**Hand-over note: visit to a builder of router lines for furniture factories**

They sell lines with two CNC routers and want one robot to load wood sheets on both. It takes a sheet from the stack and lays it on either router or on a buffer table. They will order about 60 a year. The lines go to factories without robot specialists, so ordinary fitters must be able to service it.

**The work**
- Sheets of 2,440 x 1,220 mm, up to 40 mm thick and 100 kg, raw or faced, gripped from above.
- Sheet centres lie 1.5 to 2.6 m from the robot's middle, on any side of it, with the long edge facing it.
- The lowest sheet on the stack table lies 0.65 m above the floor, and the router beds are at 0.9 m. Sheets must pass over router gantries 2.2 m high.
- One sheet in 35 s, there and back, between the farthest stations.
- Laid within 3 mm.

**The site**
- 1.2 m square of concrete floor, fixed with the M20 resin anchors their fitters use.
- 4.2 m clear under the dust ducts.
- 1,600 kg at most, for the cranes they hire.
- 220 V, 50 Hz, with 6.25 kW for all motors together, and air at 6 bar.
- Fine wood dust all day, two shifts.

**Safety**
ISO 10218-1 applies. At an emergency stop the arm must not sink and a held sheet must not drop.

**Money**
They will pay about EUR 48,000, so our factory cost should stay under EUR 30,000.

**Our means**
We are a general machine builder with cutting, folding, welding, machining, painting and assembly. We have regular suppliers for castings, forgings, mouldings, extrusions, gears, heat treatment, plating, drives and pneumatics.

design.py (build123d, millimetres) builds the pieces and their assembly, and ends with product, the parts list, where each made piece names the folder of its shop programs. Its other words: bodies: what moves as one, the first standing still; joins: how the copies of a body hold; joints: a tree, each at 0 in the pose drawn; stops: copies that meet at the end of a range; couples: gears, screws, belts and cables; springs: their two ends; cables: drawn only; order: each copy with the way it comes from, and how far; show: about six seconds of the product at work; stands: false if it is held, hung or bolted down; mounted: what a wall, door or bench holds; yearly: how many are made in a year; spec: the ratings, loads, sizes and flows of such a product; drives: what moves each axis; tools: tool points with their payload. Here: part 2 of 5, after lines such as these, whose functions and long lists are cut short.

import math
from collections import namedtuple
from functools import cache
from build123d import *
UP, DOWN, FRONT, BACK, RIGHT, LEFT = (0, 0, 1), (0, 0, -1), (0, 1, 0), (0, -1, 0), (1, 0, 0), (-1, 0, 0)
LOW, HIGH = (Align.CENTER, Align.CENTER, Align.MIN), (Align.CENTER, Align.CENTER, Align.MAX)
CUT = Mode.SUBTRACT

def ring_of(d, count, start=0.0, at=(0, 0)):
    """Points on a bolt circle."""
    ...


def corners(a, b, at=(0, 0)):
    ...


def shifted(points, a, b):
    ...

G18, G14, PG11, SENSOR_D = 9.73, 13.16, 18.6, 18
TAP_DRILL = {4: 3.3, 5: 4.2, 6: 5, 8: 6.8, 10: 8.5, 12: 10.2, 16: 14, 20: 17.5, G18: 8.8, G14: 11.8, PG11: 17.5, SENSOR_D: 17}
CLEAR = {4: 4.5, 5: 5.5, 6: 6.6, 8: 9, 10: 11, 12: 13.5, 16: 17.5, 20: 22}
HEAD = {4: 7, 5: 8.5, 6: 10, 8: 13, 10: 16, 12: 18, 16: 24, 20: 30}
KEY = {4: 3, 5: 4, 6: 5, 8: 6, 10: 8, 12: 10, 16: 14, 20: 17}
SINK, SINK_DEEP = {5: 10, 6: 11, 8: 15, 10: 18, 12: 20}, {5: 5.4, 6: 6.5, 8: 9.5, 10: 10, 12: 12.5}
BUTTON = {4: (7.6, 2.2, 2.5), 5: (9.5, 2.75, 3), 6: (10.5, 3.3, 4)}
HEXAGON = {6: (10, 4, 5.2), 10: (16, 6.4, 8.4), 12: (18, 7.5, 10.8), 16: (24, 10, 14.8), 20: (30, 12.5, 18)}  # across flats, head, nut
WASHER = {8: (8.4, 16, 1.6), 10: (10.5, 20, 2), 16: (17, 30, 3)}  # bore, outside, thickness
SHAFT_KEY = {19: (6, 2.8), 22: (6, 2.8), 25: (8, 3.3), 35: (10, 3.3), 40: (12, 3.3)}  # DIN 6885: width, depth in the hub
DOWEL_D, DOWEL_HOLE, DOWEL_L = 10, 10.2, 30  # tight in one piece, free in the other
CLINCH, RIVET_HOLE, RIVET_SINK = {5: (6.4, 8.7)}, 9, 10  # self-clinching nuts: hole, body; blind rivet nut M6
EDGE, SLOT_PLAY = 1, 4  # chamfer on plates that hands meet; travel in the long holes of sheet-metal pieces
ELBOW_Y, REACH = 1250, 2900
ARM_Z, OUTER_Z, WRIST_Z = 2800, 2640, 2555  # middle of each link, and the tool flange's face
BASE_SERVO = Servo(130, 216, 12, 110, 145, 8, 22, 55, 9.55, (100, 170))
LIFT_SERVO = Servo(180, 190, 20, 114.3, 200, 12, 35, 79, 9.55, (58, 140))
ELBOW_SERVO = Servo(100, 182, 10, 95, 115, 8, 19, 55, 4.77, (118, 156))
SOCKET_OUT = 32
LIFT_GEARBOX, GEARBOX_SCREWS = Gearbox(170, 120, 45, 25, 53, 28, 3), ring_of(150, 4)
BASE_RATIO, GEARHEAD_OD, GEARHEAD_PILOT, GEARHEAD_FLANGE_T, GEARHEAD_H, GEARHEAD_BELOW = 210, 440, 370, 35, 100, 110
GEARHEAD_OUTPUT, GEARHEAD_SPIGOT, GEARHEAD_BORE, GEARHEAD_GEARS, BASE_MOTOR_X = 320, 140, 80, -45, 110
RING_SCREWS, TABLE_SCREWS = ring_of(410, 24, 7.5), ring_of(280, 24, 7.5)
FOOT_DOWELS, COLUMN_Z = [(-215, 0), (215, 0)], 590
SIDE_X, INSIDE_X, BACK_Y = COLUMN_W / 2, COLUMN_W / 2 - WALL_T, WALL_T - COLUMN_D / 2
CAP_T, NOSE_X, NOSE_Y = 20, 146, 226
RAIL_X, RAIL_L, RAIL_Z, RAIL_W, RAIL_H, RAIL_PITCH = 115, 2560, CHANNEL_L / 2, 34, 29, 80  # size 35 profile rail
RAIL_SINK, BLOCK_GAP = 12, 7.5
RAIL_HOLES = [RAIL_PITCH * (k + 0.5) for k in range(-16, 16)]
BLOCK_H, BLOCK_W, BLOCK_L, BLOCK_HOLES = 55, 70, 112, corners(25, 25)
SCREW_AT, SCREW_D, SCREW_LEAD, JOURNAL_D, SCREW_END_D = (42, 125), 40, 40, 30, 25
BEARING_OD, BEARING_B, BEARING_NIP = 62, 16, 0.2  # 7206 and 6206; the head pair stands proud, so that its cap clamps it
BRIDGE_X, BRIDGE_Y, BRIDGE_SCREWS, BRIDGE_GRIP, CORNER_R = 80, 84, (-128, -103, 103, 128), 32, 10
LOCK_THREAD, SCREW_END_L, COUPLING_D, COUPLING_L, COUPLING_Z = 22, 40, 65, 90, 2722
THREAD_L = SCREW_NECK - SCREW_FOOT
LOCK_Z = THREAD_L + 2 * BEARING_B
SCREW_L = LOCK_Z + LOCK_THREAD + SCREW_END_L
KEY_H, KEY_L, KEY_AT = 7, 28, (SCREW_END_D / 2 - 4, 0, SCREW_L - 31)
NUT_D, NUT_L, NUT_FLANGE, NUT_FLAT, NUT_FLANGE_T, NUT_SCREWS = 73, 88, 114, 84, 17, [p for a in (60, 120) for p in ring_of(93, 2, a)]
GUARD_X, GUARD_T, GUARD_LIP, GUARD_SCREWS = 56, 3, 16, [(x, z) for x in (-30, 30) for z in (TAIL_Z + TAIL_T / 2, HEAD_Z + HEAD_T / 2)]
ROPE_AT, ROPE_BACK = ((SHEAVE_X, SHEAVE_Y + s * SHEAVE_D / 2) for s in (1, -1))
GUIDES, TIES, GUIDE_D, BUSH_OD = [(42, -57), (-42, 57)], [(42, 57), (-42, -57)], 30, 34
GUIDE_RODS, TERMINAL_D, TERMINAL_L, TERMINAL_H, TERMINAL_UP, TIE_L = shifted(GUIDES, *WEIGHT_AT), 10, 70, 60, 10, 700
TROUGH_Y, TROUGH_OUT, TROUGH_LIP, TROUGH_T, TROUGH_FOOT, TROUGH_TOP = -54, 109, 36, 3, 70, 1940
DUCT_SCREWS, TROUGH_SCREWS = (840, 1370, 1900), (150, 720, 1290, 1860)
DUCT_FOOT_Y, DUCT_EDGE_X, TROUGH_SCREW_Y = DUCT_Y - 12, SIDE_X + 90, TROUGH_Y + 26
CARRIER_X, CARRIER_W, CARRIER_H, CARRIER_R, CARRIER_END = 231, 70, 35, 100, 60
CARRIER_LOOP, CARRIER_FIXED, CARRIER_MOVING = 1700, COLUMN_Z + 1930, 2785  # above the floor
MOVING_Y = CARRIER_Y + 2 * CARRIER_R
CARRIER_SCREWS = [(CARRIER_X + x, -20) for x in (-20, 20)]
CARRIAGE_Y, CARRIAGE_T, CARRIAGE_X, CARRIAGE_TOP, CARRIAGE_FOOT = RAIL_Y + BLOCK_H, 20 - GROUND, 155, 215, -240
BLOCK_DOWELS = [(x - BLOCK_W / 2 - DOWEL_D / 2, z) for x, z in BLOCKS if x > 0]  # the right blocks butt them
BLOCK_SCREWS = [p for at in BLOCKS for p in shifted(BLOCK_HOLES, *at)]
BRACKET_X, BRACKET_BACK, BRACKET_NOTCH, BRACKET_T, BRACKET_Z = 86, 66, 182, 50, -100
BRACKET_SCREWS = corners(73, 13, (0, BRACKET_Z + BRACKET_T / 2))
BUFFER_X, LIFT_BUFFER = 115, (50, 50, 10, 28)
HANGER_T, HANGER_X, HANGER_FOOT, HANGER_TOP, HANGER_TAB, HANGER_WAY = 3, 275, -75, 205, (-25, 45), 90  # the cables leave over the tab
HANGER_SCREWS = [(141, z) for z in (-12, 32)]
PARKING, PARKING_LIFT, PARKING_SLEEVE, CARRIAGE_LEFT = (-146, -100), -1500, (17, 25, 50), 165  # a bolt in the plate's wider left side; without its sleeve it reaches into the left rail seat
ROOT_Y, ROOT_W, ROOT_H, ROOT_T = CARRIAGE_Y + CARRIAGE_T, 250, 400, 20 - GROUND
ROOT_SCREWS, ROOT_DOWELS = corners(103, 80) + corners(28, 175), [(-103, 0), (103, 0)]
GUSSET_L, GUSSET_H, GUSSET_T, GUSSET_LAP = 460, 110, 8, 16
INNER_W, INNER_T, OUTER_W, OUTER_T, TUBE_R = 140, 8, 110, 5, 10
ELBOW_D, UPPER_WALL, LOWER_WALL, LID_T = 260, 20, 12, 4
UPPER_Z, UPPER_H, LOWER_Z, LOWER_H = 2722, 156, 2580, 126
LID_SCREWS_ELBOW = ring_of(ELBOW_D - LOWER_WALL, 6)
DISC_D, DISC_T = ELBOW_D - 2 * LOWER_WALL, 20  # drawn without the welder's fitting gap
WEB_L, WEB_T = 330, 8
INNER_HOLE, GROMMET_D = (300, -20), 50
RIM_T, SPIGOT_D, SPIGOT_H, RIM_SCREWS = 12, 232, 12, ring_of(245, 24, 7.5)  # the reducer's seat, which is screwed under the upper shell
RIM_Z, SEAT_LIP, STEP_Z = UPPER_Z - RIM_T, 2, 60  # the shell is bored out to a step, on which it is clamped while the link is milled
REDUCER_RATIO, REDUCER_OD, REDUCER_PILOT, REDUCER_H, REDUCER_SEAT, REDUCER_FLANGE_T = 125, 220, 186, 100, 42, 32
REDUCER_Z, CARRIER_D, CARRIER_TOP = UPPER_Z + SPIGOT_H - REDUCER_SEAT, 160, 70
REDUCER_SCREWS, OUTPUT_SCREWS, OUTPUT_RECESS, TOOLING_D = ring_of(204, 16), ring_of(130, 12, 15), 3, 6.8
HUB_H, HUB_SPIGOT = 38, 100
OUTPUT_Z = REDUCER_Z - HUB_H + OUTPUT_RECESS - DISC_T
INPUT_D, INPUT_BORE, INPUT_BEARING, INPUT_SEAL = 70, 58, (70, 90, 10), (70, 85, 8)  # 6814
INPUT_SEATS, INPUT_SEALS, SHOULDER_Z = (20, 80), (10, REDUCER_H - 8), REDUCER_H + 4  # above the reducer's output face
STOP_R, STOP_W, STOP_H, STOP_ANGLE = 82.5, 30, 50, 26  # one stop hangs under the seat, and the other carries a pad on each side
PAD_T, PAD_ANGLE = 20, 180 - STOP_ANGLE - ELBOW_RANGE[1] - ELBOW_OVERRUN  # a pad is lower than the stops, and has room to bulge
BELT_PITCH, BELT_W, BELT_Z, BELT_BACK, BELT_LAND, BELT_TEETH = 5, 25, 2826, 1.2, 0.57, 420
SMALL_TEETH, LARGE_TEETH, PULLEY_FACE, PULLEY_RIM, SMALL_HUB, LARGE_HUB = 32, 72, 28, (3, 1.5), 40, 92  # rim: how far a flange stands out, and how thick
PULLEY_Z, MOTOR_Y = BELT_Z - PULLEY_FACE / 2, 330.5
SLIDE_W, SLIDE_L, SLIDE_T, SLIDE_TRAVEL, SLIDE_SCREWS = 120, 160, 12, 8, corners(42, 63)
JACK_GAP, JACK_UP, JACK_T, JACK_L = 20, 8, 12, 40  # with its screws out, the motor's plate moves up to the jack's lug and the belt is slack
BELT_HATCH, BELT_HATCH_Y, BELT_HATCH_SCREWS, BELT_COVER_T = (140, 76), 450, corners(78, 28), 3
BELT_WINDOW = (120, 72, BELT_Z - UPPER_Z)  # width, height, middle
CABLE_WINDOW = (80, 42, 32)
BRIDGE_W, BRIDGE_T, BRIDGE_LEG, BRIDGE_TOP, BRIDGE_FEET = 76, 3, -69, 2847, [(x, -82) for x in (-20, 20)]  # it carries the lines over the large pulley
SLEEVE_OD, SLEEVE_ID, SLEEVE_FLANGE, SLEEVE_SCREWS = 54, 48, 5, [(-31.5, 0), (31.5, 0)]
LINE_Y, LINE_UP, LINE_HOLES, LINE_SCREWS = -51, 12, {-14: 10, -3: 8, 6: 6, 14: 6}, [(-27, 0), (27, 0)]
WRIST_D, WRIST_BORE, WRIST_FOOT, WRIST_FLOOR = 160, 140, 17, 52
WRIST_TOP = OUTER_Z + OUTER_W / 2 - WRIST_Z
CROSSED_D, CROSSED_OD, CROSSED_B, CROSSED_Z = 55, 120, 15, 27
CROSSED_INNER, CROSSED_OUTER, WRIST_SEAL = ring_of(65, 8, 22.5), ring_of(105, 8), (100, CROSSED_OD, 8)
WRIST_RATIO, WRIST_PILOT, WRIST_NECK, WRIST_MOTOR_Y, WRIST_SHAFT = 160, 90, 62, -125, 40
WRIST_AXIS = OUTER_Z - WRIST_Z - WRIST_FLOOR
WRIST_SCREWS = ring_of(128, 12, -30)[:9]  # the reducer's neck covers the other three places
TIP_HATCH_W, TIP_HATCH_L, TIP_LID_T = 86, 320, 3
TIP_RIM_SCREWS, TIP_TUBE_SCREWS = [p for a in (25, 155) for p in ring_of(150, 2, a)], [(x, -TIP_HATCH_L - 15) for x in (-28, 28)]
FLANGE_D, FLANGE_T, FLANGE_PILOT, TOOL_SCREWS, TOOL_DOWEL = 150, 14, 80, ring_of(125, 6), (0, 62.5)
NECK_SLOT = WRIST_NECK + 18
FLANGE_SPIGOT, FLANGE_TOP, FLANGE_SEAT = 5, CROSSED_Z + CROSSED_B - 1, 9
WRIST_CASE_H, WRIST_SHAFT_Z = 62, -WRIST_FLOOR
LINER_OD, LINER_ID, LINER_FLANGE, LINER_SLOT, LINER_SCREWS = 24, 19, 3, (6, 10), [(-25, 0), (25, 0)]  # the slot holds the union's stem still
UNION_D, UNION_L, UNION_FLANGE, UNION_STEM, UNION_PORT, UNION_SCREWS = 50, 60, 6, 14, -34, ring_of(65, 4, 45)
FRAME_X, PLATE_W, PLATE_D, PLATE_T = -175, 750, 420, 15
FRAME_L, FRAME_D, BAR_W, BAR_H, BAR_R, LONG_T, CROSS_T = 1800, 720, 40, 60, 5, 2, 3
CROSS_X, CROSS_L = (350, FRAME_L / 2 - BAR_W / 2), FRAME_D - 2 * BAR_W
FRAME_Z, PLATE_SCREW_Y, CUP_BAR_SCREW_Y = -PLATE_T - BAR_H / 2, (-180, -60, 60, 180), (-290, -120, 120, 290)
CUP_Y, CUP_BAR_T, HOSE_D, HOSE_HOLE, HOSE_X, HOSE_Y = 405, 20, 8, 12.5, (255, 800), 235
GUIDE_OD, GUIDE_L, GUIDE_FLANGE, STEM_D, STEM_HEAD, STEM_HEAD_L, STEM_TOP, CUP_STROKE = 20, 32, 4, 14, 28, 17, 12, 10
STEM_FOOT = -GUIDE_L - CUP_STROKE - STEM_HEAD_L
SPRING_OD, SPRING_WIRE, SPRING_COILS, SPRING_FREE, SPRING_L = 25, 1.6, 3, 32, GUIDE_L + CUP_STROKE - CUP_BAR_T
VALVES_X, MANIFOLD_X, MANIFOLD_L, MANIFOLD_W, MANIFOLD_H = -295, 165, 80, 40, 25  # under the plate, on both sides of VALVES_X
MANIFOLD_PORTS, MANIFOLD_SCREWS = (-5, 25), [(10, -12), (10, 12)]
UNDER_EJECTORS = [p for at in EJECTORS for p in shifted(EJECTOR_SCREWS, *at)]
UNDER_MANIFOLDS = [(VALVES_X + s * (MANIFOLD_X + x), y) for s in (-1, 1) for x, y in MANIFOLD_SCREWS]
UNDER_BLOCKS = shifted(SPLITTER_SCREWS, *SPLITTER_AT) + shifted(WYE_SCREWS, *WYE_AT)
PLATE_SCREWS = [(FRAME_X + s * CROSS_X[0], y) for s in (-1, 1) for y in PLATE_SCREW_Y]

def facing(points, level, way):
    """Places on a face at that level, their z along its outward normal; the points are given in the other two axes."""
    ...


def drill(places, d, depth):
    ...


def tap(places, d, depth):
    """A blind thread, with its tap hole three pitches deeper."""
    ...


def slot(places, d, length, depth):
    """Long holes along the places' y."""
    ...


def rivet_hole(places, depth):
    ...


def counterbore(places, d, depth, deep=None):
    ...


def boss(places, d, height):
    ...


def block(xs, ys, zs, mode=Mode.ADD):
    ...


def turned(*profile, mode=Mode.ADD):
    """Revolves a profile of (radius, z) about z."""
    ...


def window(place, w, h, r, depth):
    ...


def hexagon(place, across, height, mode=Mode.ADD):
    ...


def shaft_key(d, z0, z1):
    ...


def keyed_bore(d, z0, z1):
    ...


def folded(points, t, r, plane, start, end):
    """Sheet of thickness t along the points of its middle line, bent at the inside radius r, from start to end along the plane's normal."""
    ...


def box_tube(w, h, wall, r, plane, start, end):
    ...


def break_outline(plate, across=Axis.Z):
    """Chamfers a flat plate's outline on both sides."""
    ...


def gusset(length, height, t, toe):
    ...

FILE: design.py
@cache
def make_carrier_trough():
    """The carrier's fixed run hangs in it; x = 0 is the right wall."""
    t, y = TROUGH_T / 2, TROUGH_Y - TROUGH_T / 2
    with BuildPart() as trough:
        folded([(t, y + TROUGH_LIP), (t, y), (TROUGH_OUT - t, y), (TROUGH_OUT - t, y + 20)], TROUGH_T, TROUGH_T, Plane.XY, TROUGH_FOOT, TROUGH_TOP)
        *lower, top = facing([(TROUGH_SCREW_Y, z) for z in TROUGH_SCREWS], TROUGH_T, RIGHT)
        drill([top], CLEAR[5], TROUGH_T)
        slot(lower, CLEAR[5], SLOT_PLAY, TROUGH_T)
        drill(facing([(DUCT_EDGE_X - SIDE_X, z) for z in DUCT_SCREWS], TROUGH_Y, FRONT), CLINCH[5][0], TROUGH_T)
        drill(facing(shifted(CARRIER_SCREWS, -SIDE_X, CARRIER_FIXED - COLUMN_Z), TROUGH_Y, FRONT), CLEAR[5], TROUGH_T)
    return trough.part


# ---------------------------------------------------------------- carriage and inner link

@cache
def make_carriage_plate():
    """Its ground face, y = 0, lies on the blocks."""
    with BuildPart() as plate:
        with BuildSketch(Plane.XZ):
            with Locations((CARRIAGE_X, CARRIAGE_FOOT)):
                RectangleRounded(CARRIAGE_X + CARRIAGE_LEFT, CARRIAGE_TOP - CARRIAGE_FOOT, 8, align=(Align.MAX, Align.MIN))
        extrude(amount=-CARRIAGE_T)
        break_outline(plate, Axis.Y)
        counterbore(facing(BLOCK_SCREWS, CARRIAGE_T, FRONT), 8, CARRIAGE_T)
        counterbore(facing(BRACKET_SCREWS, CARRIAGE_T, FRONT), 12, CARRIAGE_T)
        for points, d in ((ROOT_SCREWS + [PARKING], 16), (ROOT_DOWELS + BLOCK_DOWELS, DOWEL_D), (HANGER_SCREWS, 6)):
            drill(facing(points, CARRIAGE_T, FRONT), d, CARRIAGE_T)
        for z, way in ((CARRIAGE_TOP, UP), (CARRIAGE_FOOT, DOWN)):
            tap(facing([(s * BUFFER_X, CARRIAGE_T / 2) for s in (-1, 1)], z, way), LIFT_BUFFER[2], LIFT_BUFFER[3] + 2)
    return plate.part


@cache
def make_nut_bracket():
    with BuildPart() as bracket:
        block((-BRACKET_X, BRACKET_X), (BRACKET_BACK, CARRIAGE_Y), (0, BRACKET_T))
        window(Pos(0, CARRIAGE_Y, BRACKET_T), 2 * (GUARD_X + 6), 2 * (CARRIAGE_Y - BRACKET_NOTCH), CORNER_R, BRACKET_T)
        drill(facing([SCREW_AT], 0, DOWN), NUT_D, BRACKET_T)
        tap(facing(shifted(NUT_SCREWS, *SCREW_AT), 0, DOWN), 10, 20)
        drill(facing([ROPE_AT], 0, DOWN), TERMINAL_D + 0.5, BRACKET_T)
        tap(facing(shifted(BRACKET_SCREWS, 0, -BRACKET_Z), CARRIAGE_Y, FRONT), 12, 23)
    return bracket.part


@cache
def make_carrier_hanger():
    """A hood beside the carriage, which holds the carrier's moving end and covers the cables."""
    t, bend, left, back = HANGER_T / 2, 2 * HANGER_T, CARRIER_X - CARRIER_W / 2, MOVING_Y - CARRIER_H / 2
    side, front = HANGER_X - t, ROOT_Y - bend
    with BuildPart() as hanger:
        folded([(left, back - t), (side, back - t), (side, back + bend)], HANGER_T, HANGER_T, Plane.XY, HANGER_FOOT, HANGER_TOP - bend - 2)
        with BuildSketch(Plane.YZ.offset(HANGER_X)):
            Polygon((back + bend, HANGER_FOOT), (front, HANGER_TAB[0]), (front, HANGER_TOP - bend), (back + bend, HANGER_TOP - bend), align=None)
        extrude(amount=-HANGER_T)
        folded([(side, front), (side, ROOT_Y + t), (ROOT_W / 2 + 3, ROOT_Y + t)], HANGER_T, HANGER_T, Plane.XY, *HANGER_TAB)
        folded([(side, HANGER_TOP - 20), (side, HANGER_TOP - t), (left, HANGER_TOP - t)], HANGER_T, HANGER_T, Plane.XZ, -front, -back - bend)
        drill(facing(HANGER_SCREWS, ROOT_Y + HANGER_T, FRONT), CLEAR[6], HANGER_T)
        drill(facing(shifted(CARRIER_SCREWS, 0, CARRIER_MOVING - ARM_Z), back, FRONT), CLEAR[5], HANGER_T)
    return hanger.part


@cache
def make_root_flange():
    with BuildPart() as flange:
        with BuildSketch():
            RectangleRounded(ROOT_W, ROOT_H, 20)
            RectangleRounded(INNER_W - 40, INNER_W - 40, 20, mode=CUT)
        extrude(amount=ROOT_T)
        drill(facing(ROOT_SCREWS, ROOT_T, UP), CLEAR[16], ROOT_T)
        drill(facing(ROOT_DOWELS, ROOT_T, UP), DOWEL_HOLE, ROOT_T)
    return flange.part


@cache
def make_root_gusset():
    """Laps the tube's side, which leaves its top free for the motor."""
    return gusset(GUSSET_L, GUSSET_H + GUSSET_LAP, GUSSET_T, GUSSET_LAP)


@cache
def make_inner_tube():
    """From the root flange to a saddle on the elbow; its origin is on the elbow's axis."""
    top = INNER_W / 2
    with BuildPart() as tube:
        box_tube(INNER_W, INNER_W, INNER_T, TUBE_R, Plane.ZX, ROOT_Y + ROOT_T - ELBOW_Y, 0)
        Cylinder(ELBOW_D / 2, INNER_W, mode=CUT)
        slot(facing([(0, MOTOR_Y - ELBOW_Y + (JACK_GAP - SLIDE_TRAVEL / 2) / 2)], top, UP), 62, JACK_GAP + SLIDE_TRAVEL / 2, INNER_T)  # the small pulley passes here
        drill(facing(shifted(SLIDE_SCREWS, 0, MOTOR_Y - ELBOW_Y), top, UP), 8, INNER_T)
        window(facing([(BELT_HATCH_Y - ELBOW_Y, 0)], -top, LEFT)[0], *BELT_HATCH, 15, INNER_T)
        drill(facing(shifted(BELT_HATCH_SCREWS, BELT_HATCH_Y - ELBOW_Y, 0), -top, LEFT), 5, INNER_T)
        drill(facing(shifted([INNER_HOLE], -ELBOW_Y, 0), top, RIGHT), GROMMET_D, INNER_W)
    return tube.part


@cache
def make_motor_plate():
    """Slides on the link to tension the belt."""
    with BuildPart() as plate:
        with BuildSketch():
            RectangleRounded(SLIDE_W, SLIDE_L, 8)
        extrude(amount=SLIDE_T)
        drill([Pos(0, 0, SLIDE_T)], ELBOW_SERVO.pilot + 0.5, SLIDE_T)
        drill(facing(ring_of(ELBOW_SERVO.circle, 4, 45), SLIDE_T, UP), ELBOW_SERVO.screw, SLIDE_T)
        slot(facing(SLIDE_SCREWS, SLIDE_T, UP), CLEAR[8], SLIDE_TRAVEL, SLIDE_T)
    return plate.part


@cache
def make_jack_lug():
    with BuildPart() as lug:
        block((-15, 15), (0, JACK_T), (0, 2 * JACK_UP))
        drill(facing([(0, JACK_UP)], JACK_T, FRONT), 6, JACK_T)
    return lug.part


@cache
def make_belt_cover():
    """Closes the hand hole through which the belt is laid on the small pulley and its tension is measured."""
    with BuildPart() as cover:
        with BuildSketch():
            RectangleRounded(BELT_HATCH[0] + 32, BELT_HATCH[1] + 16, 10)
        extrude(amount=BELT_COVER_T)
        drill(facing(BELT_HATCH_SCREWS, BELT_COVER_T, UP), CLEAR[5], BELT_COVER_T)
    return cover.part


def elbow_shell(height, wall, lid_face, way):
    Cylinder(ELBOW_D / 2, height, align=LOW)
    Cylinder(ELBOW_D / 2 - wall, height, align=LOW, mode=CUT)
    tap(facing(LID_SCREWS_ELBOW, lid_face, way), 5, 10)


@cache
def make_upper_shell():
    with BuildPart() as shell:
        elbow_shell(UPPER_H, UPPER_WALL, UPPER_H, UP)
        drill(facing([(0, 0)], 0, DOWN), SPIGOT_D, SPIGOT_H + 1)
        drill(facing([(0, 0)], 0, DOWN), SPIGOT_D - 2, STEP_Z)
        tap(facing(RIM_SCREWS, 0, DOWN), 6, 12)
        window(facing([(0, BELT_WINDOW[2])], -ELBOW_D / 2, BACK)[0], *BELT_WINDOW[:2], 8, 40)
    return shell.part


@cache
def make_lower_shell():
    with BuildPart() as shell:
        elbow_shell(LOWER_H, LOWER_WALL, 0, DOWN)
        window(facing([(0, CABLE_WINDOW[2])], ELBOW_D / 2, FRONT)[0], *CABLE_WINDOW[:2], 8, 40)
    return shell.part


@cache
def make_reducer_seat():
    r, spigot, bore, top = ELBOW_D / 2, SPIGOT_D / 2 - 0.03, REDUCER_PILOT / 2, RIM_T + SPIGOT_H
    with BuildPart() as seat:
        turned((bore - 3, 0), (r, 0), (r, RIM_T), (spigot, RIM_T), (spigot, top - 1), (spigot - 1, top), (bore + 1, top), (bore, top - 1), (bore, SEAT_LIP), (bore - 3, SEAT_LIP))
        counterbore(facing(RIM_SCREWS, 0, DOWN), 6, RIM_T)
        tap(facing(REDUCER_SCREWS, top, UP), 10, 15)
        drill(facing(REDUCER_SCREWS[2::4], top, UP), TOOLING_D, top)  # screws hold it here while it is counterbored
    return seat.part


@cache
def make_elbow_stop():
    """Its origin is on the elbow's axis, and its end faces are radial."""
    # Its edges are bevelled for flush welds, and drawn square
    slope = math.tan(math.radians(STOP_ANGLE / 2))
    with BuildPart() as stop:
        with BuildSketch():
            Polygon(*[(s * slope * r, r) for s, r in ((-1, STOP_R), (1, STOP_R), (1, STOP_R + STOP_W), (-1, STOP_R + STOP_W))], align=None)
        extrude(amount=STOP_H)
    return stop.part


@cache
def make_stop_pad():
    """One of the two layers of a pad of solid polyurethane; its origin is on the elbow's axis."""
    with BuildPart() as pad:
        with BuildSketch(Plane.XZ):
            with Locations((STOP_R + 1.5, 0)):
                Rectangle(STOP_W, PAD_T, align=Align.MIN)
        revolve(axis=Axis.Z, revolution_arc=PAD_ANGLE)
    return pad.part


@cache
def make_output_hub():
    """Lies between reducer and deck, and gives the stops their height."""
    r, spigot, bore, top = CARRIER_D / 2 - 0.03, HUB_SPIGOT / 2 - 0.03, INPUT_BORE / 2, HUB_H + OUTPUT_RECESS
    with BuildPart() as hub:
        turned((bore, 0), (r - 0.5, 0), (r, 0.5), (r, HUB_H - 0.5), (r - 0.5, HUB_H), (spigot, HUB_H), (spigot, top - 0.5), (spigot - 0.5, top), (bore + 1, top), (bore, top - 1))
        drill(facing(OUTPUT_SCREWS, HUB_H, UP), CLEAR[10], HUB_H)
    return hub.part


@cache
def make_output_deck():
    """Welded into the lower shell from below, so that no bead lies in the way of the stops."""
    with BuildPart() as deck:
        Cylinder(DISC_D / 2, DISC_T, align=LOW)
        drill([Pos(0, 0, DISC_T)], CARRIER_D, OUTPUT_RECESS)
        drill([Pos(0, 0, DISC_T)], INPUT_BORE, DISC_T)
        drill(facing(OUTPUT_SCREWS, DISC_T, UP), CLEAR[10], DISC_T)
        drill(facing(ring_of(195, 4, 45), DISC_T, UP), TOOLING_D, DISC_T)  # screws draw it down on a riser while the link is milled
    return deck.part


@cache
def make_elbow_lid():
    with BuildPart() as lid:
        Cylinder(ELBOW_D / 2, LID_T, align=LOW)
        drill(facing(LID_SCREWS_ELBOW, LID_T, UP), CLEAR[5], LID_T)
    return lid.part


@cache
def make_cable_bridge():
    """Stands on the reducer inside the belt's loop and roofs the large pulley; the belt lifts off over it."""
    t, leg, top = BRIDGE_T / 2, BRIDGE_LEG + BRIDGE_T / 2, BRIDGE_TOP - REDUCER_Z - REDUCER_H
    with BuildPart() as roof:
        folded([(BRIDGE_FEET[0][1] - 8, t), (leg, t), (leg, top - t), (SLEEVE_OD / 2 + 13, top - t)], BRIDGE_T, BRIDGE_T, Plane.YZ, -BRIDGE_W / 2, BRIDGE_W / 2)
        drill(facing(BRIDGE_FEET, BRIDGE_T, UP), CLEAR[5], BRIDGE_T)
        drill([Pos(0, 0, top)], SLEEVE_OD + 0.5, BRIDGE_T)
        drill(facing(SLEEVE_SCREWS + shifted(LINE_SCREWS, 0, LINE_Y), top, UP), 4, BRIDGE_T)
    return roof.part


def sleeve(outside, inside, length, flange, screws):
    """A tube that hangs from a flange on z = 0, with a flared mouth."""
    r, bore, rim = outside / 2, inside / 2, screws[1][0] + 4.5
    turned((bore + 1, -length), (r - 0.5, -length), (r, 0.5 - length), (r, 0), (rim, 0), (rim, flange), (bore + 2.5, flange), (bore, flange - 2.5), (bore, 1 - length))
    drill(facing(screws, flange, UP), CLEAR[4], flange)


@cache
def make_cable_sleeve():
    """Hangs still from the bridge, and keeps the lines off the fast input shaft."""
    with BuildPart() as tube:
        sleeve(SLEEVE_OD, SLEEVE_ID, BRIDGE_TOP - OUTPUT_Z, SLEEVE_FLANGE, SLEEVE_SCREWS)
    return tube.part


# ---------------------------------------------------------------- outer link and wrist

@cache
def make_outer_tube():
    """Its origin is on the elbow's axis."""
    length = REACH - ELBOW_Y
    with BuildPart() as tube:
        box_tube(OUTER_W, OUTER_W, OUTER_T, TUBE_R, Plane.ZX, 0, length)
        Cylinder(ELBOW_D / 2, OUTER_W, mode=CUT)
        drill([Pos(0, length, OUTER_W / 2)], WRIST_D, OUTER_W)
        window(Pos(0, length, OUTER_W / 2), TIP_HATCH_W, 2 * TIP_HATCH_L, 12, OUTER_T)
        drill(facing(shifted(TIP_TUBE_SCREWS, 0, length), OUTER_W / 2, UP), 5, OUTER_T)
    return tube.part


@cache
def make_side_gusset():
    with BuildPart() as web:
        with BuildSketch():
            Polygon((OUTER_W / 2, 45), (ELBOW_D / 2 - 3, 45), (OUTER_W / 2 + 6, WEB_L), (OUTER_W / 2, WEB_L), align=None)
            Circle(ELBOW_D / 2, mode=CUT)
        extrude(amount=WEB_T / 2, both=True)
    return web.part


@cache
def make_wrist_housing():
    r, bore, seat, floor = WRIST_D / 2, WRIST_BORE / 2, CROSSED_OD / 2, CROSSED_Z + CROSSED_B
    with BuildPart() as housing:
        turned((seat + 0.8, WRIST_FOOT), (r - 1, WRIST_FOOT), (r, WRIST_FOOT + 1), (r, WRIST_TOP), (bore, WRIST_TOP), (bore, WRIST_FLOOR),
               (WRIST_PILOT / 2 + 0.5, WRIST_FLOOR), (WRIST_PILOT / 2, WRIST_FLOOR - 0.5), (WRIST_PILOT / 2, floor), (seat, floor), (seat, WRIST_FOOT + 0.8))
        window(facing([(0, WRIST_TOP)], -r, BACK)[0], NECK_SLOT, 2 * (WRIST_TOP - WRIST_FLOOR - 1), 8, 25)
        drill(facing(CROSSED_OUTER, WRIST_FLOOR, UP), 5, WRIST_FLOOR - floor)
        tap(facing(WRIST_SCREWS, WRIST_FLOOR, UP), 6, 10)
        tap(facing(TIP_RIM_SCREWS, WRIST_TOP, UP), 5, 10)
    return housing.part


@cache
def make_wrist_lid():
    with BuildPart() as lid:
        with BuildSketch():
            Circle(WRIST_D / 2)
            RectangleRounded(TIP_HATCH_W + 12, TIP_HATCH_L + 28, 10, align=(Align.CENTER, Align.MAX))
        extrude(amount=TIP_LID_T)
        drill(facing(TIP_RIM_SCREWS + TIP_TUBE_SCREWS, TIP_LID_T, UP), CLEAR[5], TIP_LID_T)
    return lid.part


@cache
def make_wrist_liner():
    """Hangs still in the wrist's hollow shaft, and holds the rotary union's stem by its pin."""
    length, (wide, deep) = WRIST_FLOOR + WRIST_CASE_H, LINER_SLOT
    with BuildPart() as liner:
        sleeve(LINER_OD, LINER_ID, length, LINER_FLANGE, LINER_SCREWS)
        block((-wide / 2, wide / 2), (-LINER_OD, LINER_OD), (-length, deep - length), CUT)
    return liner.part


@cache
def make_tool_flange():
    r, pilot, lip, journal, bore = FLANGE_D / 2, FLANGE_PILOT / 2 - 0.02, WRIST_SEAL[0] / 2, CROSSED_D / 2 - 0.01, WRIST_SHAFT / 2
    with BuildPart() as flange:
        turned((bore, -FLANGE_SPIGOT), (pilot - 1, -FLANGE_SPIGOT), (pilot, 1 - FLANGE_SPIGOT), (pilot, 0), (r - 1, 0), (r, 1), (r, FLANGE_T - 1), (r - 1, FLANGE_T), (lip, FLANGE_T),
               (lip, CROSSED_Z - 2), (lip - 1, CROSSED_Z - 1), (38, CROSSED_Z - 1), (38, CROSSED_Z), (journal, CROSSED_Z), (journal, FLANGE_TOP - 1), (journal - 1, FLANGE_TOP), (bore + 0.5, FLANGE_TOP), (bore, FLANGE_TOP - 0.5))
        keyed_bore(WRIST_SHAFT, -FLANGE_SPIGOT, FLANGE_TOP)
        counterbore(facing(CROSSED_INNER, -FLANGE_SPIGOT, DOWN), 5, FLANGE_TOP + FLANGE_SPIGOT, FLANGE_SPIGOT + FLANGE_SEAT)
        tap(facing(UNION_SCREWS, -FLANGE_SPIGOT, DOWN), 4, 8)
        drill(facing(TOOL_SCREWS, 0, DOWN), 10, FLANGE_T)
        drill(facing([TOOL_DOWEL], 0, DOWN), DOWEL_D, FLANGE_T)
    return flange.part


# ---------------------------------------------------------------- gripper

@cache
def make_gripper_plate():
    with BuildPart() as plate:
        with BuildSketch():
            with Locations((FRAME_X, 0)):
                RectangleRounded(PLATE_W, PLATE_D, 10)
        extrude(amount=PLATE_T)
        break_outline(plate)
        for points, d in (([(0, 0)], FLANGE_PILOT), (TOOL_SCREWS, CLEAR[10]), ([TOOL_DOWEL], DOWEL_HOLE), (PLATE_SCREWS, CLEAR[6]), (UNDER_EJECTORS + UNDER_MANIFOLDS + UNDER_BLOCKS, 5)):
            drill(facing(points, PLATE_T, UP), d, PLATE_T)
    return plate.part


@cache
def make_long_bar():
    with BuildPart() as bar:
        box_tube(BAR_W, BAR_H, LONG_T, BAR_R, Plane.YZ, -FRAME_L / 2, FRAME_L / 2)
        drill(facing([(s * x, 0) for s in (-1, 1) for x in HOSE_X], BAR_W / 2, FRONT), HOSE_HOLE, BAR_W)
    return bar.part


def cross_bar():
    box_tube(BAR_H, BAR_W, CROSS_T, BAR_R, Plane.ZX, -CROSS_L / 2, CROSS_L / 2)
    rivet_hole(facing([(0, y) for y in CUP_BAR_SCREW_Y], -BAR_H / 2, DOWN), CROSS_T)


@cache
def make_inner_cross_bar():
    with BuildPart() as bar:
        cross_bar()
        rivet_hole(facing([(0, y) for y in PLATE_SCREW_Y], BAR_H / 2, UP), CROSS_T)
        drill(facing([(s * HOSE_Y, 0) for s in (-1, 1)], BAR_W / 2, RIGHT), HOSE_HOLE, BAR_W)
    return bar.part


@cache
def make_end_cross_bar():
    with BuildPart() as bar:
        cross_bar()
    return bar.part


@cache
def make_cup_bar():
    """Lies under a cross bar, runs on under both long bars, and carries a cup at each end."""
    with BuildPart() as bar:
        Box(BAR_W, 2 * CUP_Y + BAR_W, CUP_BAR_T, align=HIGH)
        drill(facing([(0, s * CUP_Y) for s in (-1, 1)], 0, UP), GUIDE_OD, CUP_BAR_T)
        drill(facing([(0, y) for y in CUP_BAR_SCREW_Y], 0, UP), CLEAR[6], CUP_BAR_T)
    return bar.part


@cache
def make_stem_guide():
    r, bore = GUIDE_OD / 2 + 0.03, STEM_D / 2
    with BuildPart() as guide:
        turned((bore, -GUIDE_L), (r - 0.8, -GUIDE_L), (r - 0.3, 0.5 - GUIDE_L), (r - 0.3, -CUP_BAR_T / 2 - 1), (r, -CUP_BAR_T / 2), (r, 0), (13, 0), (13, GUIDE_FLANGE), (bore + 0.3, GUIDE_FLANGE), (bore, GUIDE_FLANGE - 0.3))
    return guide.part


@cache
def make_cup_stem():
    """Hollow: the vacuum passes from the elbow fitting on top (G1/8) to the cup (G1/4)."""
    r, head, neck = STEM_D / 2 - 0.05, STEM_HEAD / 2, STEM_FOOT + STEM_HEAD_L
    with BuildPart() as stem:
        turned((0, STEM_FOOT), (head - 1, STEM_FOOT), (head, STEM_FOOT + 1), (head, neck), (r, neck), (r, GUIDE_FLANGE), (6.7, GUIDE_FLANGE), (6.7, GUIDE_FLANGE + 1.1),
               (r, GUIDE_FLANGE + 1.1), (r, STEM_TOP - 0.5), (r - 0.5, STEM_TOP), (0, STEM_TOP))
        drill([Pos(0, 0, STEM_TOP)], TAP_DRILL[G18], STEM_TOP - STEM_FOOT)
        drill([Pos(0, 0, STEM_TOP)], G18, 8)
        drill(facing([(0, 0)], STEM_FOOT, DOWN), G14, 11)
        drill(facing([(0, 0)], STEM_FOOT, DOWN), TAP_DRILL[G14], 14)
    return stem.part


@cache
def make_cup_spring():
    with BuildPart() as spring:
        Cylinder(SPRING_OD / 2, SPRING_L, align=LOW)
        Cylinder(SPRING_OD / 2 - SPRING_WIRE, SPRING_L, align=LOW, mode=CUT)
    return spring.part


@cache
def make_manifold():
    """One G1/8 inlet at its end, four G1/8 outlets at its sides."""
    with BuildPart() as manifold:
        Box(MANIFOLD_L, MANIFOLD_W, MANIFOLD_H)
        inlet = facing([(0, 0)], -MANIFOLD_L / 2, LEFT)
        drill(inlet, TAP_DRILL[G18], MANIFOLD_L / 2 + MANIFOLD_PORTS[1])
        drill(inlet, G18, 8)
        for s in (-1, 1):
            outlets = facing([(x, 0) for x in MANIFOLD_PORTS], s * MANIFOLD_W / 2, (0, s, 0))
            drill(outlets, TAP_DRILL[G18], MANIFOLD_W / 2)
            drill(outlets, G18, 8)
        drill(facing(MANIFOLD_SCREWS, MANIFOLD_H / 2, UP), CLEAR[5], MANIFOLD_H)
    return manifold.part


# ---------------------------------------------------------------- bought: fasteners, bearings and seals

@cache
def make_cap_screw(d, length):
    with BuildPart() as screw:
        turned((0, -length), (d / 2 - 0.5, -length), (d / 2, 0.5 - length), (d / 2, 0), (HEAD[d] / 2, 0), (HEAD[d] / 2, 0.9 * d), (HEAD[d] / 2 - 0.1 * d, d), (0, d))
        hexagon(Pos(0, 0, 0.45 * d), KEY[d], d, CUT)
    return screw.part


@cache
def make_button_screw(d, length):
    across, high, key = BUTTON[d]
    with BuildPart() as screw:
        turned((0, -length), (d / 2 - 0.5, -length), (d / 2, 0.5 - length), (d / 2, 0), (across / 2, 0), (across / 2, 0.15 * high), (0.42 * across, 0.6 * high), (0.26 * across, high), (0, high))
        hexagon(Pos(0, 0, 0.4 * high), key, high, CUT)
    return screw.part


@cache
def make_hex_bolt(d, length):
    with BuildPart() as bolt:
        turned((0, -length), (d / 2 - 0.6, -length), (d / 2, 0.6 - length), (d / 2, 0), (0, 0))
        hexagon(Pos(), *HEXAGON[d][:2])
    return bolt.part


@cache
def make_nut(d):
    with BuildPart() as nut:
        hexagon(Pos(), HEXAGON[d][0], HEXAGON[d][2])
        Hole(d / 2)
    return nut.part


@cache
def make_locking_nut(d):
    """ISO 7040, with a nylon insert."""
    across, _, high = HEXAGON[d]
    with BuildPart() as nut:
        hexagon(Pos(), across, high)
        turned((0, high), (0.47 * across, high), (0.4 * across, high + 0.3 * d), (0, high + 0.3 * d))
        Hole(d / 2)
    return nut.part


@cache
def make_thin_nut(d, across, high):
    with BuildPart() as nut:
        hexagon(Pos(), across, high)
        Hole(d / 2)
    return nut.part


@cache
def make_clinch_nut(d):
    hole, body = CLINCH[d]
    with BuildPart() as nut:
        turned((d / 2, -0.9), (hole / 2, -0.9), (hole / 2, 0), (body / 2, 0), (body / 2, 2), (d / 2, 2))
    return nut.part


@cache
def make_rivet_nut():
    """As set in a cross bar's wall, its head flush."""
    r = RIVET_HOLE / 2
    with BuildPart() as nut:
        turned((3.6, 0), (r + 0.5, 0), (r, -0.5), (r, -CROSS_T), (6, -CROSS_T), (6, -CROSS_T - 1.6), (r, -CROSS_T - 1.6), (r, -11.2), (3, -11.2), (3, -4.7), (3.6, -4.7))
    return nut.part


@cache
def make_ring(bore, outside, height):
    """A washer or shim."""
    with BuildPart() as ring:
        Cylinder(outside / 2, height, align=LOW)
        Hole(bore / 2)
    return ring.part

@cache
def make_rod(d, length):
    """A threaded rod or set screw, from z = 0 down."""
    with BuildPart() as rod:
        Cylinder(d / 2, length, align=HIGH)
        chamfer(rod.edges().filter_by(GeomType.CIRCLE), 0.6)
    return rod.part


@cache
def make_dowel(length):
    with BuildPart() as dowel:
        Cylinder(DOWEL_D / 2, length, align=LOW)
        chamfer(dowel.edges().filter_by(GeomType.CIRCLE), 1)
    return dowel.part


@cache
def make_screw_key():
    width, _ = SHAFT_KEY[SCREW_END_D]
    with BuildPart() as key:
        with BuildSketch(Plane.YZ):
            with Locations((0, KEY_L / 2)):
                SlotOverall(KEY_L, width, rotation=90)
        extrude(amount=KEY_H)
    return key.part


def make_standard(size):
    """A screw, nut, washer, rod or dowel, by its standard's name."""
    standard, sizes = size.split()
    d, *length = (int(n) for n in sizes.lstrip("M").split("x"))
    makers = {"ISO4762": make_cap_screw, "ISO7380": make_button_screw, "ISO4017": make_hex_bolt, "ISO4032": make_nut, "ISO4026": make_rod, "ROD": make_rod,
              "ISO7089": lambda d: make_ring(*WASHER[d]), "ISO2338": lambda d, length: make_dowel(length), "ISO7040": make_locking_nut,
              "ISO4035": lambda d: make_thin_nut(d, HEXAGON[d][0], d / 2), "CLINCH": make_clinch_nut}
    return makers[standard](d, *length)


@cache
def make_circlip(groove, t, wide, lug):
    """DIN 471, as it sits in its groove."""
    r = groove / 2
    with BuildPart() as clip:
        with BuildSketch() as flat:
            with Locations((0, 0.2 * wide)):
                Circle(r + 0.8 * wide)
            Rectangle(3 * lug, r + lug, align=(Align.CENTER, Align.MAX))
            Circle(r + lug, mode=Mode.INTERSECT)
            Circle(r, mode=CUT)
            Rectangle(0.9 * lug, 2 * r, align=(Align.CENTER, Align.MAX), mode=CUT)
            with Locations(*[(s * lug, -math.sqrt((r + lug / 2) ** 2 - lug ** 2)) for s in (-1, 1)]):
                Circle(0.22 * lug, mode=CUT)
        extrude(flat.sketch, amount=t)
    return clip.part


@cache
def make_outer_race(bore, outside, width):
    middle, ball = (bore + outside) / 4, min((outside - bore) / 7, width / 3)
    with BuildPart() as race:
        add(make_ring(2 * middle + ball, outside, width))
        with Locations((0, 0, width / 2)):
            Torus(middle, ball + 0.03, mode=CUT)
    return race.part


@cache
def make_inner_race(bore, outside, width):
    """The row of balls is drawn as one bead on the inner ring."""
    middle, ball = (bore + outside) / 4, min((outside - bore) / 7, width / 3)
    with BuildPart() as race:
        add(make_ring(bore, 2 * middle - ball, width))
        with Locations((0, 0, width / 2)):
            Torus(middle, ball)
    return race.part


@cache
def make_shaft_seal(bore, outside, width):
    r, rim = bore / 2, outside / 2
    with BuildPart() as seal:
        turned((r + 1, 0), (rim, 0), (rim, width), (rim - 2, width), (rim - 2, 2), (r + 2.5, 2), (r + 2.5, width - 1), (r + 0.6, width - 1), (r, width - 2.5))
    return seal.part


@cache
def make_flanged_bush():
    with BuildPart() as bush:
        turned((GUIDE_D / 2 + 0.05, -24), (BUSH_OD / 2, -24), (BUSH_OD / 2, 0), (21, 0), (21, 2), (GUIDE_D / 2 + 0.05, 2))
    return bush.part


@cache
def make_buffer(d, height, stud, length):
    with BuildPart() as buffer:
        turned((0, -length), (stud / 2, -length), (stud / 2, 0), (d / 2, 0), (d / 2, height - 2), (d / 2 - 2, height), (0, height))
    return buffer.part


# ---------------------------------------------------------------- bought: motors and gearing

def rotor_profile(servo, play):
    """Shaft, magnets, brake disc and encoder disc."""
    r, core, n = servo.shaft / 2 + play, 0.25 * servo.frame + 10 * play, servo.length
    steps = ((-0.15 * n, -0.55 * n, core), (-0.66 * n, -0.7 * n, core + 6), (-0.84 * n, -0.87 * n, core - 3))
    return [(0, servo.reach), (r, servo.reach), *[p for a, b, wide in steps for p in ((r, a + play), (wide, a + play), (wide, b - play), (r, b - play))], (0, -0.87 * n - play)]


@cache
def make_servo_case(servo):
    """Flange face on z = 0, body below, sockets toward +x or on the end."""
    f, n = servo.frame, servo.length
    notch = servo.circle / 8 ** 0.5 - HEAD[servo.screw] / 2 - 1.5
    with BuildPart() as case:
        with BuildSketch():
            RectangleRounded(f, f, 0.06 * f)
        extrude(amount=-servo.flange)
        with BuildSketch():
            Rectangle(f, f)
            with Locations(*corners(notch + f / 2, notch + f / 2)):
                RectangleRounded(f, f, HEAD[servo.screw] / 2, mode=CUT)
        extrude(amount=4 - n)
        boss(facing([(0, 0)], 4 - n, DOWN), 0.6 * f, 4)
        boss([Pos()], servo.pilot, 3)
        for place in [Rot(0, 0, a) * Pos(f / 2, k * 0.6 * notch, -0.45 * n) for a in (90, 180, 270) for k in (-1, 0, 1)]:  # cooling flutes
            with Locations(place):
                Box(0.06 * f, 0.3 * notch, 0.55 * n, mode=CUT)
        if servo.sockets:
            power, encoder = (-z for z in servo.sockets)
            block((0, f / 2 + 12), (-0.28 * f, 0.28 * f), (power - 0.16 * f, power + 0.16 * f))
            boss(facing([(0, encoder)], f / 2, RIGHT), 0.4 * f, 12)
            boss(facing([(0, power), (0, encoder)], f / 2, RIGHT), 24, SOCKET_OUT)
        else:
            boss(facing([(-14, 0), (14, 0)], 4 - n, DOWN), 17, SOCKET_OUT - 6)
        drill(facing(ring_of(servo.circle, 4, 45), 0, UP), CLEAR[servo.screw], servo.flange)
        turned(*rotor_profile(servo, 0.03), mode=CUT)
    return case.part


@cache
def make_servo_rotor(servo):
    with BuildPart() as rotor:
        turned(*rotor_profile(servo, 0))
        shaft_key(servo.shaft, servo.reach - 28, servo.reach - 3)
    return rotor.part


def sun_profile(play):
    r, low = LIFT_SERVO.shaft / 2 + 10 + play, 5 - LIFT_GEARBOX.length
    high = LIFT_SERVO.reach - CAP_T - LIFT_GEARBOX.length + 8 + play
    return [(0, low - play), (r, low - play), (r, high), (10 + play, high), (10 + play, -70), (0, -70)]


def planet_carrier_profile(play):
    shaft, wide = LIFT_GEARBOX.shaft / 2, 0.38 * LIFT_GEARBOX.body + play
    r = shaft + 7 + play
    return [(0, -95 - play), (wide, -95 - play), (wide, play - 50), (r, play - 50), (r, 2), (shaft, 2), (shaft, LIFT_GEARBOX.reach), (0, LIFT_GEARBOX.reach)]


GEARBOX_TAPS = [(facing(points, -LIFT_GEARBOX.length, DOWN), d, deep) for points, d, deep in ((ring_of(LIFT_SERVO.circle, 4, 45), LIFT_SERVO.screw, 24), (GEARBOX_SCREWS, 8, 18))]


@cache
def make_gearbox_case():
    """Output face on z = 0, the motor below."""
    servo, n = LIFT_SERVO, LIFT_GEARBOX.length
    with BuildPart() as case:
        Cylinder(LIFT_GEARBOX.body / 2, n - 1, align=HIGH)
        with BuildSketch(Plane.XY.offset(-n)):
            RectangleRounded(servo.frame, servo.frame, 0.06 * servo.frame)
        extrude(amount=LIFT_GEARBOX.adapter)
        for holes in GEARBOX_TAPS:
            drill(*holes)
        boss(facing([(0, 0)], -n, DOWN), servo.pilot, 5)
        drill([Pos(0, 0, 10 - n)], servo.shaft + 10, 20)
        turned(*sun_profile(0.03), mode=CUT)
        turned(*planet_carrier_profile(0.03), mode=CUT)
    return case.part


@cache
def make_gearbox_input():
    with BuildPart() as sun:
        turned(*sun_profile(0))
        keyed_bore(LIFT_SERVO.shaft, -LIFT_GEARBOX.length, LIFT_SERVO.reach - CAP_T - LIFT_GEARBOX.length + 1)
    return sun.part


@cache
def make_gearbox_output():
    with BuildPart() as output:
        turned(*planet_carrier_profile(0))
        drill([Pos(0, 0, -69)], 20.6, 30)  # the sun runs between the planets
        shaft_key(LIFT_GEARBOX.shaft, LIFT_GEARBOX.reach - LIFT_GEARBOX.key - 2, LIFT_GEARBOX.reach - 2)
    return output.part


def gearhead_profile(play):
    """The output flange, the main bearings as one ridge, and the centre tube."""
    r, tube = GEARHEAD_OUTPUT / 2 + play, GEARHEAD_BORE / 2 + 6 + play
    return [(0, -GEARHEAD_BELOW), (tube, -GEARHEAD_BELOW), (tube, GEARHEAD_GEARS - play), (r, GEARHEAD_GEARS - play), (r, -20 - play), (r + 10, -20 - play),
            (r + 10, 70 + play), (r, 70 + play), (r, GEARHEAD_H), (0, GEARHEAD_H)]


def input_gear(play):
    r, low, high = BASE_SERVO.shaft / 2 + 10 + play, 5 - GEARHEAD_BELOW - play, GEARHEAD_GEARS - 1 + play
    with BuildPart() as gear:
        turned((0, low), (r, low), (r, high), (0, high))
    return gear.part


GEARHEAD_TAPS = facing(ring_of(BASE_SERVO.circle, 4, 45, (BASE_MOTOR_X, 0)), -GEARHEAD_BELOW, DOWN), BASE_SERVO.screw, 24


@cache
def make_gearhead_case():
    r, pilot, motor = GEARHEAD_OD / 2, GEARHEAD_PILOT / 2 - 0.03, facing([(BASE_MOTOR_X, 0)], -GEARHEAD_BELOW, DOWN)
    with BuildPart() as case:
        turned((0, -GEARHEAD_BELOW), (pilot - 2, -GEARHEAD_BELOW), (pilot - 2, -22), (pilot, -20), (pilot, 0), (r, 0), (r, GEARHEAD_FLANGE_T),
               (pilot - 2, GEARHEAD_FLANGE_T), (pilot - 2, GEARHEAD_H - 12), (0, GEARHEAD_H - 12))
        turned(*gearhead_profile(0.03), mode=CUT)
        with Locations((BASE_MOTOR_X, 0)):
            add(input_gear(0.03), mode=CUT)
        drill(motor, BASE_SERVO.pilot, 4)
        drill(motor, BASE_SERVO.shaft + 10, 6)
        drill(*GEARHEAD_TAPS)
        drill(facing(RING_SCREWS, GEARHEAD_FLANGE_T, UP), CLEAR[12], GEARHEAD_FLANGE_T)
    return case.part


@cache
def make_gearhead_input():
    with BuildPart() as gear:
        add(input_gear(0))
        keyed_bore(BASE_SERVO.shaft, -GEARHEAD_BELOW, BASE_SERVO.reach - GEARHEAD_BELOW + 1)
    return gear.part


@cache
def make_gearhead_output():
    with BuildPart() as output:
        turned(*gearhead_profile(0))
        boss([Pos(0, 0, GEARHEAD_H)], GEARHEAD_SPIGOT - 0.05, 8)
        Hole(GEARHEAD_BORE / 2)
        drill(facing(TABLE_SCREWS, GEARHEAD_H, UP), 12, 22)
    return output.part


def rail_section(length, play):
    w, n, h = RAIL_W / 2 + play, 12.5 + play, RAIL_H
    half = [(w, -play), (w, 13), (n, 17), (n, 20), (w, 23), (w, h - 1.5 + play), (w - 1.5, h + play)]
    with BuildPart() as bar:
        with BuildSketch(Plane.XZ):
            Polygon(*half, *[(-x, z) for x, z in half[::-1]], align=None)
        extrude(amount=length / 2, both=True)
    return bar.part


@cache
def make_rail():
    with BuildPart() as rail:
        add(rail_section(RAIL_L, 0))
        drill(facing([(0, y) for y in RAIL_HOLES], RAIL_H, UP), CLEAR[8], RAIL_H)
        drill(facing([(0, y) for y in RAIL_HOLES], RAIL_H, UP), 14, RAIL_SINK)
    return rail.part


@cache
def make_rail_block():
    with BuildPart() as carriage:
        block((-BLOCK_W / 2, BLOCK_W / 2), (-40, 40), (BLOCK_GAP, BLOCK_H))
        block((1 - BLOCK_W / 2, BLOCK_W / 2 - 1), (-BLOCK_L / 2, BLOCK_L / 2), (BLOCK_GAP, BLOCK_H - 2))  # end caps with wipers
        add(rail_section(BLOCK_L, 0.05), mode=CUT)
        drill(facing(BLOCK_HOLES, BLOCK_H, UP), 8, 12)
    return carriage.part


@cache
def make_ball_screw():
    """Its ball track is drawn plain"""
    r, j, e, neck = SCREW_D / 2, JOURNAL_D / 2, SCREW_END_D / 2, LOCK_Z + LOCK_THREAD
    with BuildPart() as screw:
        turned((0, -21), (j - 0.5, -21), (j, -20.5), (j, -BEARING_B - 1.6), (14.3, -BEARING_B - 1.6), (14.3, -BEARING_B), (j, -BEARING_B), (j, 0), (r - 1, 0), (r, 1),
               (r, THREAD_L - 1), (r - 1, THREAD_L), (j, THREAD_L), (j, neck), (e, neck), (e, SCREW_L - 0.5), (e - 0.5, SCREW_L), (0, SCREW_L))
        with Locations(KEY_AT):
            add(make_screw_key(), mode=CUT)
    return screw.part


@cache
def make_ball_nut():
    with BuildPart() as nut:
        Cylinder(NUT_FLANGE / 2, NUT_FLANGE_T, align=HIGH)
        Box(NUT_FLAT, NUT_FLANGE, NUT_FLANGE_T, align=HIGH, mode=Mode.INTERSECT)
        drill(facing(NUT_SCREWS, 0, UP), CLEAR[10], NUT_FLANGE_T)
        boss([Pos()], NUT_D, NUT_L - NUT_FLANGE_T)
        Hole(SCREW_D / 2 + 0.2)
    return nut.part


@cache
def make_lock_nut():
    with BuildPart() as nut:
        turned((JOURNAL_D / 2, 0), (20, 0), (24, 2), (24, 18), (JOURNAL_D / 2, 18))
        with PolarLocations(24, 4):
            Box(4, 5, 40, mode=CUT)
    return nut.part


CLAMP_SCREWS = facing([(-22, z) for z in (11, COUPLING_L - 11)], 9, FRONT)


@cache
def make_coupling():
    """Two clamping hubs and their spider."""
    with BuildPart() as coupling:
        r = COUPLING_D / 2
        turned((0, 0), (r, 0), (r, 35), (r - 3, 35), (r - 3, COUPLING_L - 35), (r, COUPLING_L - 35), (r, COUPLING_L), (0, COUPLING_L))
        keyed_bore(SCREW_END_D, 0, 37)
        keyed_bore(LIFT_GEARBOX.shaft, COUPLING_L - 37, COUPLING_L)
        for z in (0, COUPLING_L - 30):
            block((-r, 0), (-1, 1), (z, z + 30), CUT)
        drill(CLAMP_SCREWS, 8, COUPLING_D)
        counterbore([at * Pos(0, 0, 20) for at in CLAMP_SCREWS], 8, 29, 20)
    return coupling.part


@cache
def make_rope_terminal():
    r = TERMINAL_D / 2
    with BuildPart() as terminal:
        turned((0, -TERMINAL_L), (r, -TERMINAL_L), (r, 0), (7.5, 0), (7.5, 8), (4.5, 11), (4.5, TERMINAL_H), (0, TERMINAL_H))
    return terminal.part


def input_rooms(k):
    """For the input shaft, and for its lower or upper bearing and seal."""
    drill([Pos(0, 0, REDUCER_H)], INPUT_D + 1, REDUCER_H - INPUT_SEALS[0] + 2)
    drill([Pos(0, 0, INPUT_SEATS[k] + INPUT_BEARING[2] + 0.5)], INPUT_D + 12, INPUT_BEARING[2] + 1)
    for (_, outside, width), z in ((INPUT_BEARING, INPUT_SEATS[k]), (INPUT_SEAL, INPUT_SEALS[k])):
        drill([Pos(0, 0, z + width)], outside, width)


@cache
def make_reducer_case():
    """The output face is z = 0."""
    top, r, pilot, foot = REDUCER_SEAT + REDUCER_FLANGE_T, CARRIER_D / 2 + 0.03, REDUCER_PILOT / 2 - 0.05, RIM_Z - REDUCER_Z + SEAT_LIP + 1
    with BuildPart() as case:
        turned((r, foot), (pilot - 1, foot), (pilot, foot + 1), (pilot, REDUCER_SEAT), (REDUCER_OD / 2, REDUCER_SEAT), (REDUCER_OD / 2, top), (pilot - 1, top), (pilot - 1, REDUCER_H),
               (0, REDUCER_H), (0, CARRIER_TOP + 1), (r, CARRIER_TOP + 1), (r, 60.03), (r + 5, 60.03), (r + 5, 27.97), (r, 27.97))
        input_rooms(1)
        drill(facing(REDUCER_SCREWS, top, UP), CLEAR[10], REDUCER_FLANGE_T)
        drill(facing(BRIDGE_FEET, REDUCER_H, UP), 5, 10)
    return case.part


@cache
def make_reducer_carrier():
    """The output flange with the cycloid discs; the main bearing is drawn as one ridge."""
    r = CARRIER_D / 2
    with BuildPart() as carrier:
        turned((INPUT_BORE / 2, 0), (r - 1, 0), (r, 1), (r, 28), (r + 5, 28), (r + 5, 60), (r, 60), (r, CARRIER_TOP), (INPUT_BORE / 2, CARRIER_TOP))
        input_rooms(0)
        drill(facing([(0, 0)], 0, DOWN), HUB_SPIGOT, OUTPUT_RECESS + 1)
        drill(facing(OUTPUT_SCREWS, 0, DOWN), 10, 20)
    return carrier.part


HUB_SCREWS = [Rot(0, 0, a) * facing([(0, -9)], LARGE_HUB / 2, RIGHT)[0] for a in (-30, 90)]


@cache
def make_reducer_input():
    r, bore, foot, top = INPUT_D / 2, INPUT_BORE / 2, INPUT_SEALS[0] - 1, PULLEY_Z + PULLEY_FACE - REDUCER_Z
    with BuildPart() as shaft:
        turned((bore, foot), (r, foot), (r, SHOULDER_Z - 3), (r + 3, SHOULDER_Z - 3), (r + 3, SHOULDER_Z), (r, SHOULDER_Z), (r, top - 1), (r - 1, top), (bore, top))
        with Locations(*[Pos(0, 0, PULLEY_Z - REDUCER_Z) * at for at in HUB_SCREWS]):  # flats for the pulley's set screws
            Box(20, 8, 12, align=HIGH, mode=CUT)
    return shaft.part


def pitch_radius(teeth):
    return teeth * BELT_PITCH / 2 / math.pi


def pulley_teeth(teeth):
    """With a flange on each side."""
    r = pitch_radius(teeth) - BELT_LAND
    flanks = [(r, -1.75), (r - 2.2, -1.25), (r - 2.2, 1.25), (r, 1.75)]
    turns = [2 * math.pi * k / teeth + math.pi / 2 for k in range(teeth)]
    extrude(Face(Wire.make_polygon([(h * math.cos(a + u / r), h * math.sin(a + u / r)) for a in turns for h, u in flanks])), amount=PULLEY_FACE, dir=UP)
    boss([Pos(0, 0, -PULLEY_RIM[1]), Pos(0, 0, PULLEY_FACE)], 2 * round(r + PULLEY_RIM[0]), PULLEY_RIM[1])


PULLEY_SCREW = facing([(0, PULLEY_FACE + 8)], -SMALL_HUB / 2, LEFT)


@cache
def make_small_pulley():
    with BuildPart() as pulley:
        pulley_teeth(SMALL_TEETH)
        boss([Pos(0, 0, PULLEY_FACE)], SMALL_HUB, 20)
        keyed_bore(ELBOW_SERVO.shaft, -2, PULLEY_FACE + 20)
        drill(PULLEY_SCREW, 6, SMALL_HUB / 2)
    return pulley.part


@cache
def make_large_pulley():
    """Its hub rests on the input shaft's shoulder, and takes two set screws."""
    with BuildPart() as pulley:
        pulley_teeth(LARGE_TEETH)
        boss(facing([(0, 0)], 0, DOWN), LARGE_HUB, PULLEY_Z - REDUCER_Z - SHOULDER_Z)
        Hole(INPUT_D / 2)
        drill(HUB_SCREWS, 6, 15)
    return pulley.part


def belt_path():
    """Half of the pitch line, from the back of the small pulley to the front of the large one: its runs, each a length and a function of the distance along it."""
    small, large, motor = pitch_radius(SMALL_TEETH), pitch_radius(LARGE_TEETH), Vector(0, MOTOR_Y - ELBOW_Y)
    out = lambda a: Vector(math.cos(a), math.sin(a))
    lean = math.asin((small - large) / motor.length)
    return [((math.pi / 2 + lean) * small, lambda s, h: motor + out(s / small - math.pi / 2) * (small + h)),
            (motor.length * math.cos(lean), lambda s, h: motor + out(lean) * (small + h) + out(lean + math.pi / 2) * s),
            ((math.pi / 2 - lean) * large, lambda s, h: out(lean + s / large) * (large + h))]


@cache
def make_belt():
    runs = belt_path()
    total = sum(length for length, _ in runs)

    def point(s, h):
        for length, run in runs:
            if s <= length + 1e-6:
                return run(s, h)
            s -= length

    other = lambda p: Vector(-p.X, p.Y)
    pitch = 2 * total / BELT_TEETH
    tooth = [(0.75, -BELT_LAND - 1.9), (1.4, -BELT_LAND), (pitch - 1.4, -BELT_LAND), (pitch - 0.75, -BELT_LAND - 1.9)]
    inside = [point(k * pitch + u, h) for k in range(BELT_TEETH // 2) for u, h in tooth]
    back = []
    for k, (length, run) in enumerate(runs):
        for side in (Vector, other):
            a, middle, b = (side(run(length * f, BELT_BACK)) for f in (0, 0.5, 1))
            back.append(Edge.make_line(a, b) if k % 2 else Edge.make_three_point_arc(a, middle, b))
    with BuildPart() as belt:
        extrude(Face(Wire(back), [Wire.make_polygon(inside + [other(p) for p in inside[::-1]])]), amount=BELT_W, dir=UP, clean=False)
    return belt.part


def crossed_track(play):
    p, h, c = 42.5 + play, 4.2, CROSSED_B / 2
    return [(p - 0.25 + 10 * play, 0), (p, c - h), (p + h, c), (p, c + h), (p - 0.25 + 10 * play, CROSSED_B)]


@cache
def make_crossed_outer_ring():
    with BuildPart() as ring:
        turned(*crossed_track(0.05), (CROSSED_OD / 2, CROSSED_B), (CROSSED_OD / 2, 0))
        drill(facing(CROSSED_OUTER, 0, DOWN), CLEAR[5], CROSSED_B)
        drill(facing(CROSSED_OUTER, 0, DOWN), 9.5, SINK_DEEP[5])
    return ring.part


@cache
def make_crossed_inner_ring():
    """The rollers are drawn as one ridge."""
    with BuildPart() as ring:
        turned(*crossed_track(0), (CROSSED_D / 2, CROSSED_B), (CROSSED_D / 2, 0))
        drill(facing(CROSSED_INNER, 0, DOWN), 5, CROSSED_B)
    return ring.part


WRIST_INPUT = Plane((0, WRIST_MOTOR_Y, WRIST_AXIS), x_dir=RIGHT, z_dir=FRONT).location


def wrist_wheel_profile(play):
    r = WRIST_SHAFT / 2 + play
    return [(0, WRIST_SHAFT_Z), (r, WRIST_SHAFT_Z), (r, 14 - play), (46 + play, 14 - play), (46 + play, 50 + play), (r, 50 + play), (r, WRIST_CASE_H), (0, WRIST_CASE_H)]


def wrist_pinion(play):
    with BuildPart() as pinion:
        turned((0, 5 - play), (18 + play, 5 - play), (18 + play, 42 + play), (9 + play, 42 + play), (9 + play, 94), (0, 94))
    return pinion.part
